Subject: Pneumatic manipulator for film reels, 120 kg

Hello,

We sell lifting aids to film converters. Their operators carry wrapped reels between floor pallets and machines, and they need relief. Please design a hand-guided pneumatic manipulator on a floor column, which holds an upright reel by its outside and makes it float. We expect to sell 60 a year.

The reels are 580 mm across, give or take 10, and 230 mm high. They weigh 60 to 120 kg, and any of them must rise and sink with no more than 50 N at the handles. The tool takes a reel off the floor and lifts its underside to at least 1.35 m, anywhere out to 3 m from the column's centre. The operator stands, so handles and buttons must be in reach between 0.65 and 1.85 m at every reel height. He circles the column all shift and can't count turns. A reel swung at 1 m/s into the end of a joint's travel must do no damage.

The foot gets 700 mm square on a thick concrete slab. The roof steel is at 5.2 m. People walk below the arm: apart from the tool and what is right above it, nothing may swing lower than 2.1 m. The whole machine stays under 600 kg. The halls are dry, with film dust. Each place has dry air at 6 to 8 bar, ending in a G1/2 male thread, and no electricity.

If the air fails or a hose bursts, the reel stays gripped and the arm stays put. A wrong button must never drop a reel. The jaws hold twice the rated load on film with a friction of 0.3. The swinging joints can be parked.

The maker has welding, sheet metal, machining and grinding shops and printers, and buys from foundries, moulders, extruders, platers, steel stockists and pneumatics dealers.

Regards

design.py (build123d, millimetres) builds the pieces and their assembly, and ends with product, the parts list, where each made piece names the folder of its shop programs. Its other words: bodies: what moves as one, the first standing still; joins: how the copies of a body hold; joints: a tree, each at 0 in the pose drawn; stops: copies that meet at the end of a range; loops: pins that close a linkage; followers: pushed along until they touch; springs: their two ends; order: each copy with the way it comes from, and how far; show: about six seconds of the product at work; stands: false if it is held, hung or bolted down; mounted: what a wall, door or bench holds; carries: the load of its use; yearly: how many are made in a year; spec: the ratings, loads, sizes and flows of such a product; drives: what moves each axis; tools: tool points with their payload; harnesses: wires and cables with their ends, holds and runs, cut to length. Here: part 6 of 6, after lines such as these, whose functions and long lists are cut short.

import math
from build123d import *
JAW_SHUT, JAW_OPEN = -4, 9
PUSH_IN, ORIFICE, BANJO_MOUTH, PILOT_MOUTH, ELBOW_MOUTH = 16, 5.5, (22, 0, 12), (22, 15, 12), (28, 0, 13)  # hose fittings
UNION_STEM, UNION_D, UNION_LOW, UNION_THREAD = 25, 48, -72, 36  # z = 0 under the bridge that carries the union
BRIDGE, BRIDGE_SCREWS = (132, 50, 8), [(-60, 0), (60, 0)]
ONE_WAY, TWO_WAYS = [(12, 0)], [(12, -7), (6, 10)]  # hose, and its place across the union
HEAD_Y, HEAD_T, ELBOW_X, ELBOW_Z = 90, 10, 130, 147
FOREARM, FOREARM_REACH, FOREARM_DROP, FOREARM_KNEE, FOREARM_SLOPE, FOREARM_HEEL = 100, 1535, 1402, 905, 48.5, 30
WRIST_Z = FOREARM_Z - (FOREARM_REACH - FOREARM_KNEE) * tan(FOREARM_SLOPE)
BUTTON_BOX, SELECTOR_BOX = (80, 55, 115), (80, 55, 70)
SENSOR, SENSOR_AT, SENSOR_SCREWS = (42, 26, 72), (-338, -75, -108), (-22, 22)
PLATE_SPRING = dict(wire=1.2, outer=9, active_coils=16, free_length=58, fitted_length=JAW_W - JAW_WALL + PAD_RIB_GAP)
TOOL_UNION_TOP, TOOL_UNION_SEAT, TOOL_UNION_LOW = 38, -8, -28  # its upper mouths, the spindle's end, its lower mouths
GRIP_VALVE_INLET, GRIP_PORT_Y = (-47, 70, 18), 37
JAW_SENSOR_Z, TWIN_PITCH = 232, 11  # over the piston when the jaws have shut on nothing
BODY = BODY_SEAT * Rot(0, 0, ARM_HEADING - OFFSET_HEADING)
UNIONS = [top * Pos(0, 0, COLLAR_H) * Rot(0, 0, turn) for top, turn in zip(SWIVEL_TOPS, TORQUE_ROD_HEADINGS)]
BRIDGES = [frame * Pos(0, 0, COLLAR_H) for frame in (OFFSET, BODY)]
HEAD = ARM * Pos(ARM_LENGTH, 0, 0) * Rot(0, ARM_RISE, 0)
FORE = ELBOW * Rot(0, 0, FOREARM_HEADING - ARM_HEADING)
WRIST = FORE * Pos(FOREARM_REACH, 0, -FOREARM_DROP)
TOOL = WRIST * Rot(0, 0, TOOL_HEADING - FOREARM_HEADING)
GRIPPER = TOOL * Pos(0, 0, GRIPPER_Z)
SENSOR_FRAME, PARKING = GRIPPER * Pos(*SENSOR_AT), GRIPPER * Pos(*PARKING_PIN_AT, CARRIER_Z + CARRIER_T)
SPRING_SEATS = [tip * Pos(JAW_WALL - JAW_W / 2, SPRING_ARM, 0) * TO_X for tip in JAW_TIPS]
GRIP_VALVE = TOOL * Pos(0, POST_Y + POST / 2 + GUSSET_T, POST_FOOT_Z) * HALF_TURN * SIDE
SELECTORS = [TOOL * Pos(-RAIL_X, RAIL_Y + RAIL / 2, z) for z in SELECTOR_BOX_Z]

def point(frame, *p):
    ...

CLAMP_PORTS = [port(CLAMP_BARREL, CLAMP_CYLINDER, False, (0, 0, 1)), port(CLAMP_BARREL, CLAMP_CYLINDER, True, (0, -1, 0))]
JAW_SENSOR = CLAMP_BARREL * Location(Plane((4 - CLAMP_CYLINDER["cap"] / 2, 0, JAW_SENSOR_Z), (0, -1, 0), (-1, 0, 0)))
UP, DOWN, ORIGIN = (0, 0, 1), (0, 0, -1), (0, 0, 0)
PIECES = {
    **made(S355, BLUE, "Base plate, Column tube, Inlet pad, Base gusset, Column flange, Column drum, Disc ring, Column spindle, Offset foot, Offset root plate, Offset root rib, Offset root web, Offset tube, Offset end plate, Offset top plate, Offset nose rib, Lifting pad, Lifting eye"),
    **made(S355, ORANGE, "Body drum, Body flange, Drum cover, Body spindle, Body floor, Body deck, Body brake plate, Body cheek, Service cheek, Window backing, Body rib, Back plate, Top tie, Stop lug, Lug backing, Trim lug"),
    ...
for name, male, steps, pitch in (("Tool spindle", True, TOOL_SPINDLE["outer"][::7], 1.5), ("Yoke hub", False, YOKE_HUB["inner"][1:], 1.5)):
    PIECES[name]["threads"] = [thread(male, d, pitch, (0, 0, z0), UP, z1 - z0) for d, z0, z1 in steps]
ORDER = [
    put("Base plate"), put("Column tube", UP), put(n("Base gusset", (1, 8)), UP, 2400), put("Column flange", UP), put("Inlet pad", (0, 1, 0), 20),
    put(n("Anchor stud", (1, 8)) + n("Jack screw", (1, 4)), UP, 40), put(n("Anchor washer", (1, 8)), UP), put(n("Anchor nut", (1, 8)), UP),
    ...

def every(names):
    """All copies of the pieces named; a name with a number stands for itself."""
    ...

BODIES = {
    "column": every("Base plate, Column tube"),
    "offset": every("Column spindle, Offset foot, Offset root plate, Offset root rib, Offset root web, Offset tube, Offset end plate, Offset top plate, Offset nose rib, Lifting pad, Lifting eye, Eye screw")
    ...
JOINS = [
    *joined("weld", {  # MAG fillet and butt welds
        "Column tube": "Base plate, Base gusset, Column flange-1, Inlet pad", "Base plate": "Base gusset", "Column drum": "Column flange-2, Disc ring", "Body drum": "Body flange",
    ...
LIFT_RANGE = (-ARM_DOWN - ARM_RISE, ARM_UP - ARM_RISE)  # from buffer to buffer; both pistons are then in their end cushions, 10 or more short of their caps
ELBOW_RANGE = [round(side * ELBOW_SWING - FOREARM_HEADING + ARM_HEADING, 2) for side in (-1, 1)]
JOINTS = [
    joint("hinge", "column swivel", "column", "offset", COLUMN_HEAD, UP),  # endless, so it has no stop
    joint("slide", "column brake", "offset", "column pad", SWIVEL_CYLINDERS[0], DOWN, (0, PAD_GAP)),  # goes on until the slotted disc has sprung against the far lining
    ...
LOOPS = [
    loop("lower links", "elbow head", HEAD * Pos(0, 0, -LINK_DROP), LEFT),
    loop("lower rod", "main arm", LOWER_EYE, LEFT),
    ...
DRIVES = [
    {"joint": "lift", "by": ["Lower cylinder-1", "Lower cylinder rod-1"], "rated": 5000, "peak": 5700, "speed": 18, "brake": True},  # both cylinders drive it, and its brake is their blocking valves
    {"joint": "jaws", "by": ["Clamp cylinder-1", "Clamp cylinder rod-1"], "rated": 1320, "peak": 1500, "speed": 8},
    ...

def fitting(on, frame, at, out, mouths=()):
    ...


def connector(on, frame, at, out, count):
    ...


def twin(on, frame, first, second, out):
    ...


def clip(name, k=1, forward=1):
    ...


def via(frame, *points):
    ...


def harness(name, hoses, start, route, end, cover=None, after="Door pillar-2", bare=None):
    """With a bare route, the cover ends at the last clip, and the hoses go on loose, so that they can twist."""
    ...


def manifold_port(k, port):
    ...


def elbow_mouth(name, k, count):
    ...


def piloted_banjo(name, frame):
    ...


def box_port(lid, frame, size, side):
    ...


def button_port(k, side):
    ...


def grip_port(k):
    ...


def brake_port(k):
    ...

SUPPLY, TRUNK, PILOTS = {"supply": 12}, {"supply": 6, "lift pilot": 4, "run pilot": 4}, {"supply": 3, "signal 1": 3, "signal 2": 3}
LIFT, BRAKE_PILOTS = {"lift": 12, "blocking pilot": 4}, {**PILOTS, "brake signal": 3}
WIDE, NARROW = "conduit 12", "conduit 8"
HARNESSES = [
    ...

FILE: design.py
    harness("Trunk", TRUNK, elbow_mouth("Trunk elbow-1", 1, 3),
            [570, *via(BODY, (-112, 120, 615), (-72, 114, 580), (-40, 108, 520), (30, 106, 502), (150, 105, 498)), clip("Conduit clip", 1), 391, clip("Conduit clip", 2), 401, clip("Conduit clip", 3),
             405, *via(HEAD, (-190, 72, -130), (-90, 42, -135)), clip("Head clip")], connector("Tool union body-1", WRIST, (0, 0, TOOL_UNION_TOP), UP, 3), WIDE, "Door pillar-1",
            bare=[2940, *via(HEAD, (85, 6, -114), (122, 0, -88), (ELBOW_X, 0, 0)),
                  *via(FORE, (0, 0, -10), (25, 0, 62), (110, 0, 80), (500, 0, 55), (FOREARM_KNEE - 60, 0, 60), (1010, 0, -50), (1220, 0, -290), (1430, 0, -525), (FOREARM_REACH - 8, 0, WRIST_Z), (FOREARM_REACH, 0, -900))]),
    harness("Tool trunk", TRUNK, connector("Tool union stem-1", TOOL, (0, 0, TOOL_UNION_LOW), DOWN, 3), [405, *via(TOOL, (-2, -3, -185), (6, 8, -219), (20, 28, -232), (52, 110, -222))],
            elbow_mouth("Trunk elbow-2", 3, 3), WIDE),
    harness("Tool brake hose", {"brake": 6}, elbow_mouth("Cabinet elbow-1", 4, 1), [375, *via(TOOL, (0, 330, -208), (-62, 220, -225))], brake_port(2)),
    harness("Post conduit", {"grip supply": 6, "open pilot": 3, "close pilot": 3, "gripped": 3, "set down": 3}, manifold_port(2, 0),
            [395, *via(TOOL, (90, 240, -590), (72, 330, -655), (58, 380, -705)), clip("Conduit clip", 4), 411, clip("Conduit clip", 5), 146, *via(TOOL, (59, 420, -1240))],
            connector("Grip valve-1", GRIP_VALVE, Vector(GRIP_VALVE_INLET) + (0, PUSH_IN, 0), (0, 1, 0), 5), WIDE),
    harness("Right handle conduit", PILOTS, manifold_port(2, 2), [505, *via(TOOL, (88, 385, -600), (55, 500, -625), (35, 600, -645)), clip("Handle clip", 1), 123, *via(TOOL, (153, 668, -680))], button_port(1, 1), NARROW),
    harness("Left handle conduit", BRAKE_PILOTS, manifold_port(2, 1), [595, *via(TOOL, (80, 315, -598), (45, 430, -622), (-10, 590, -648)), clip("Handle clip", 2, -1), 123, *via(TOOL, (-153, 668, -680))], button_port(2, 1), NARROW),
    harness("Right rail conduit", PILOTS, button_port(1, -1), [321, clip("Handle clip", 3), 222], button_port(3, 1), NARROW),
    harness("Upper selector conduit", BRAKE_PILOTS, button_port(2, -1), [27], box_port("Selector box lid-2", SELECTORS[1], SELECTOR_BOX, 1), NARROW),
    harness("Left rail conduit", BRAKE_PILOTS, box_port("Selector box lid-2", SELECTORS[1], SELECTOR_BOX, -1), [157, clip("Handle clip", 4), 157],
            box_port("Selector box lid-1", SELECTORS[0], SELECTOR_BOX, 1), NARROW),
    harness("Selector conduit", PILOTS, box_port("Selector box lid-1", SELECTORS[0], SELECTOR_BOX, -1), [35], button_port(4, 1), NARROW),
    harness("Close hoses", {"close": 6, "check pilot": 4}, grip_port(2), [280, *via(GRIPPER, (-25, 545, 82), (-80, 578, 20))], piloted_banjo("Clamp check valve-1", CLAMP_PORTS[0])),
    harness("Open hose", {"open": 6}, grip_port(0), [180, *via(GRIPPER, (40, 552, 85))], fitting("Clamp fitting-1", CLAMP_PORTS[1], BANJO_MOUTH, (1, 0, 0))),
    harness("Jaw sensor hoses", {"supply": 4, "jaws empty": 4}, grip_port(1), [175, *via(GRIPPER, (5, 548, 85))],
            twin("Jaw sensor-1", JAW_SENSOR, *[(12 + PUSH_IN, side * TWIN_PITCH / 2, 11) for side in (-1, 1)], (1, 0, 0))),
    harness("Plunger hoses", {"supply": 4, "set down": 4}, grip_port(3),
            [260, *via(GRIPPER, (-85, 520, 85), (-170, 480, 62)), clip("Carrier clip"), 350, *via(GRIPPER, (-300, 300, 62), (-335, 225, 48), (-378, 190, 5)), clip("Jaw clip"),
             300, *via(GRIPPER, (-378, 100, -30), (-398, 45, -52), (-398, -25, -48), (-372, -62, -25))],
            twin("Plunger valve-1", SENSOR_FRAME, *[(-11, side * TWIN_PITCH / 2, SENSOR[2] / 2 + PUSH_IN) for side in (-1, 1)], UP)),
]

product = {
    "name": "Pneumatic reel handling manipulator, 120 kg",
    "yearly": 60,
    "pieces": PIECES,
    "bodies": BODIES,
    "joins": JOINS,
    "joints": JOINTS,
    "loops": LOOPS,
    "stops": [{"joint": "lift", "at": LIFT_RANGE[0], "between": ["Stop buffer-1", "Stop lug-1"]},
              {"joint": "lift", "at": LIFT_RANGE[1], "between": ["Stop buffer-2", "Stop lug-1"]},
              {"joint": "elbow", "at": ELBOW_RANGE[0], "between": ["Stop dog-1", "Elbow buffer-2"]},
              {"joint": "elbow", "at": ELBOW_RANGE[1], "between": ["Stop dog-1", "Elbow buffer-1"]}],
    "followers": [{"joint": "tool disc float", "between": ["Tool disc-1", "Pad lining-2"], "toward": -1}],
    "springs": [{"copy": f"Plate spring-{k + 1}", "from": [f"{side} jaw", point(SPRING_SEATS[k])], "to": [f"{side} jaw plate", point(SPRING_SEATS[k], 0, 0, PLATE_SPRING["fitted_length"])]}
                for k, side in enumerate(("right", "left"))],
    "drives": DRIVES,
    "tools": [{"on": "Carrier plate-1", "at": point(GRIPPER), "payload_kg": 120}],
    "carries": [{"on": ["Jaw plate-1", "Jaw plate-2"], "newtons": 1180}],
    "harnesses": HARNESSES,
    "order": ORDER,
    "show": [{"move": {"lift": -33}, "seconds": 1.2},
             {"move": {"lift": -35, "plunger": 34}, "seconds": 0.3},
             {"move": {"jaws": JAW_OPEN}, "seconds": 0.6},
             {"move": {"jaws": 0}, "seconds": 0.6},
             {"move": {"lift": -33, "plunger": 0}, "seconds": 0.3},
             {"move": {"lift": 22}, "seconds": 1.5},
             {"move": {"column swivel": 35, "body swivel": 25, "elbow": -55, "tool swivel": 90}, "seconds": 2},
             {"move": {"lift": 0, "column swivel": 0, "body swivel": 0, "elbow": 0, "tool swivel": 0}, "seconds": 2}],
    "stands": False,
    "mounted": ["Base plate-1", *every("Anchor stud")],
    "spec": {"grams": 470000, "mates": [["Inlet valve-1", "G1/2"]],
             "flows": [{"of": "air", "bar": 8, "in": point(body, 0, passages[0][1], UNION_LOW), "out": point(stem, 0, passages[0][1], BRIDGE[2]), "bore": 5}
                       for body, stem, passages in zip(UNIONS, BRIDGES, (ONE_WAY, TWO_WAYS))]},
}
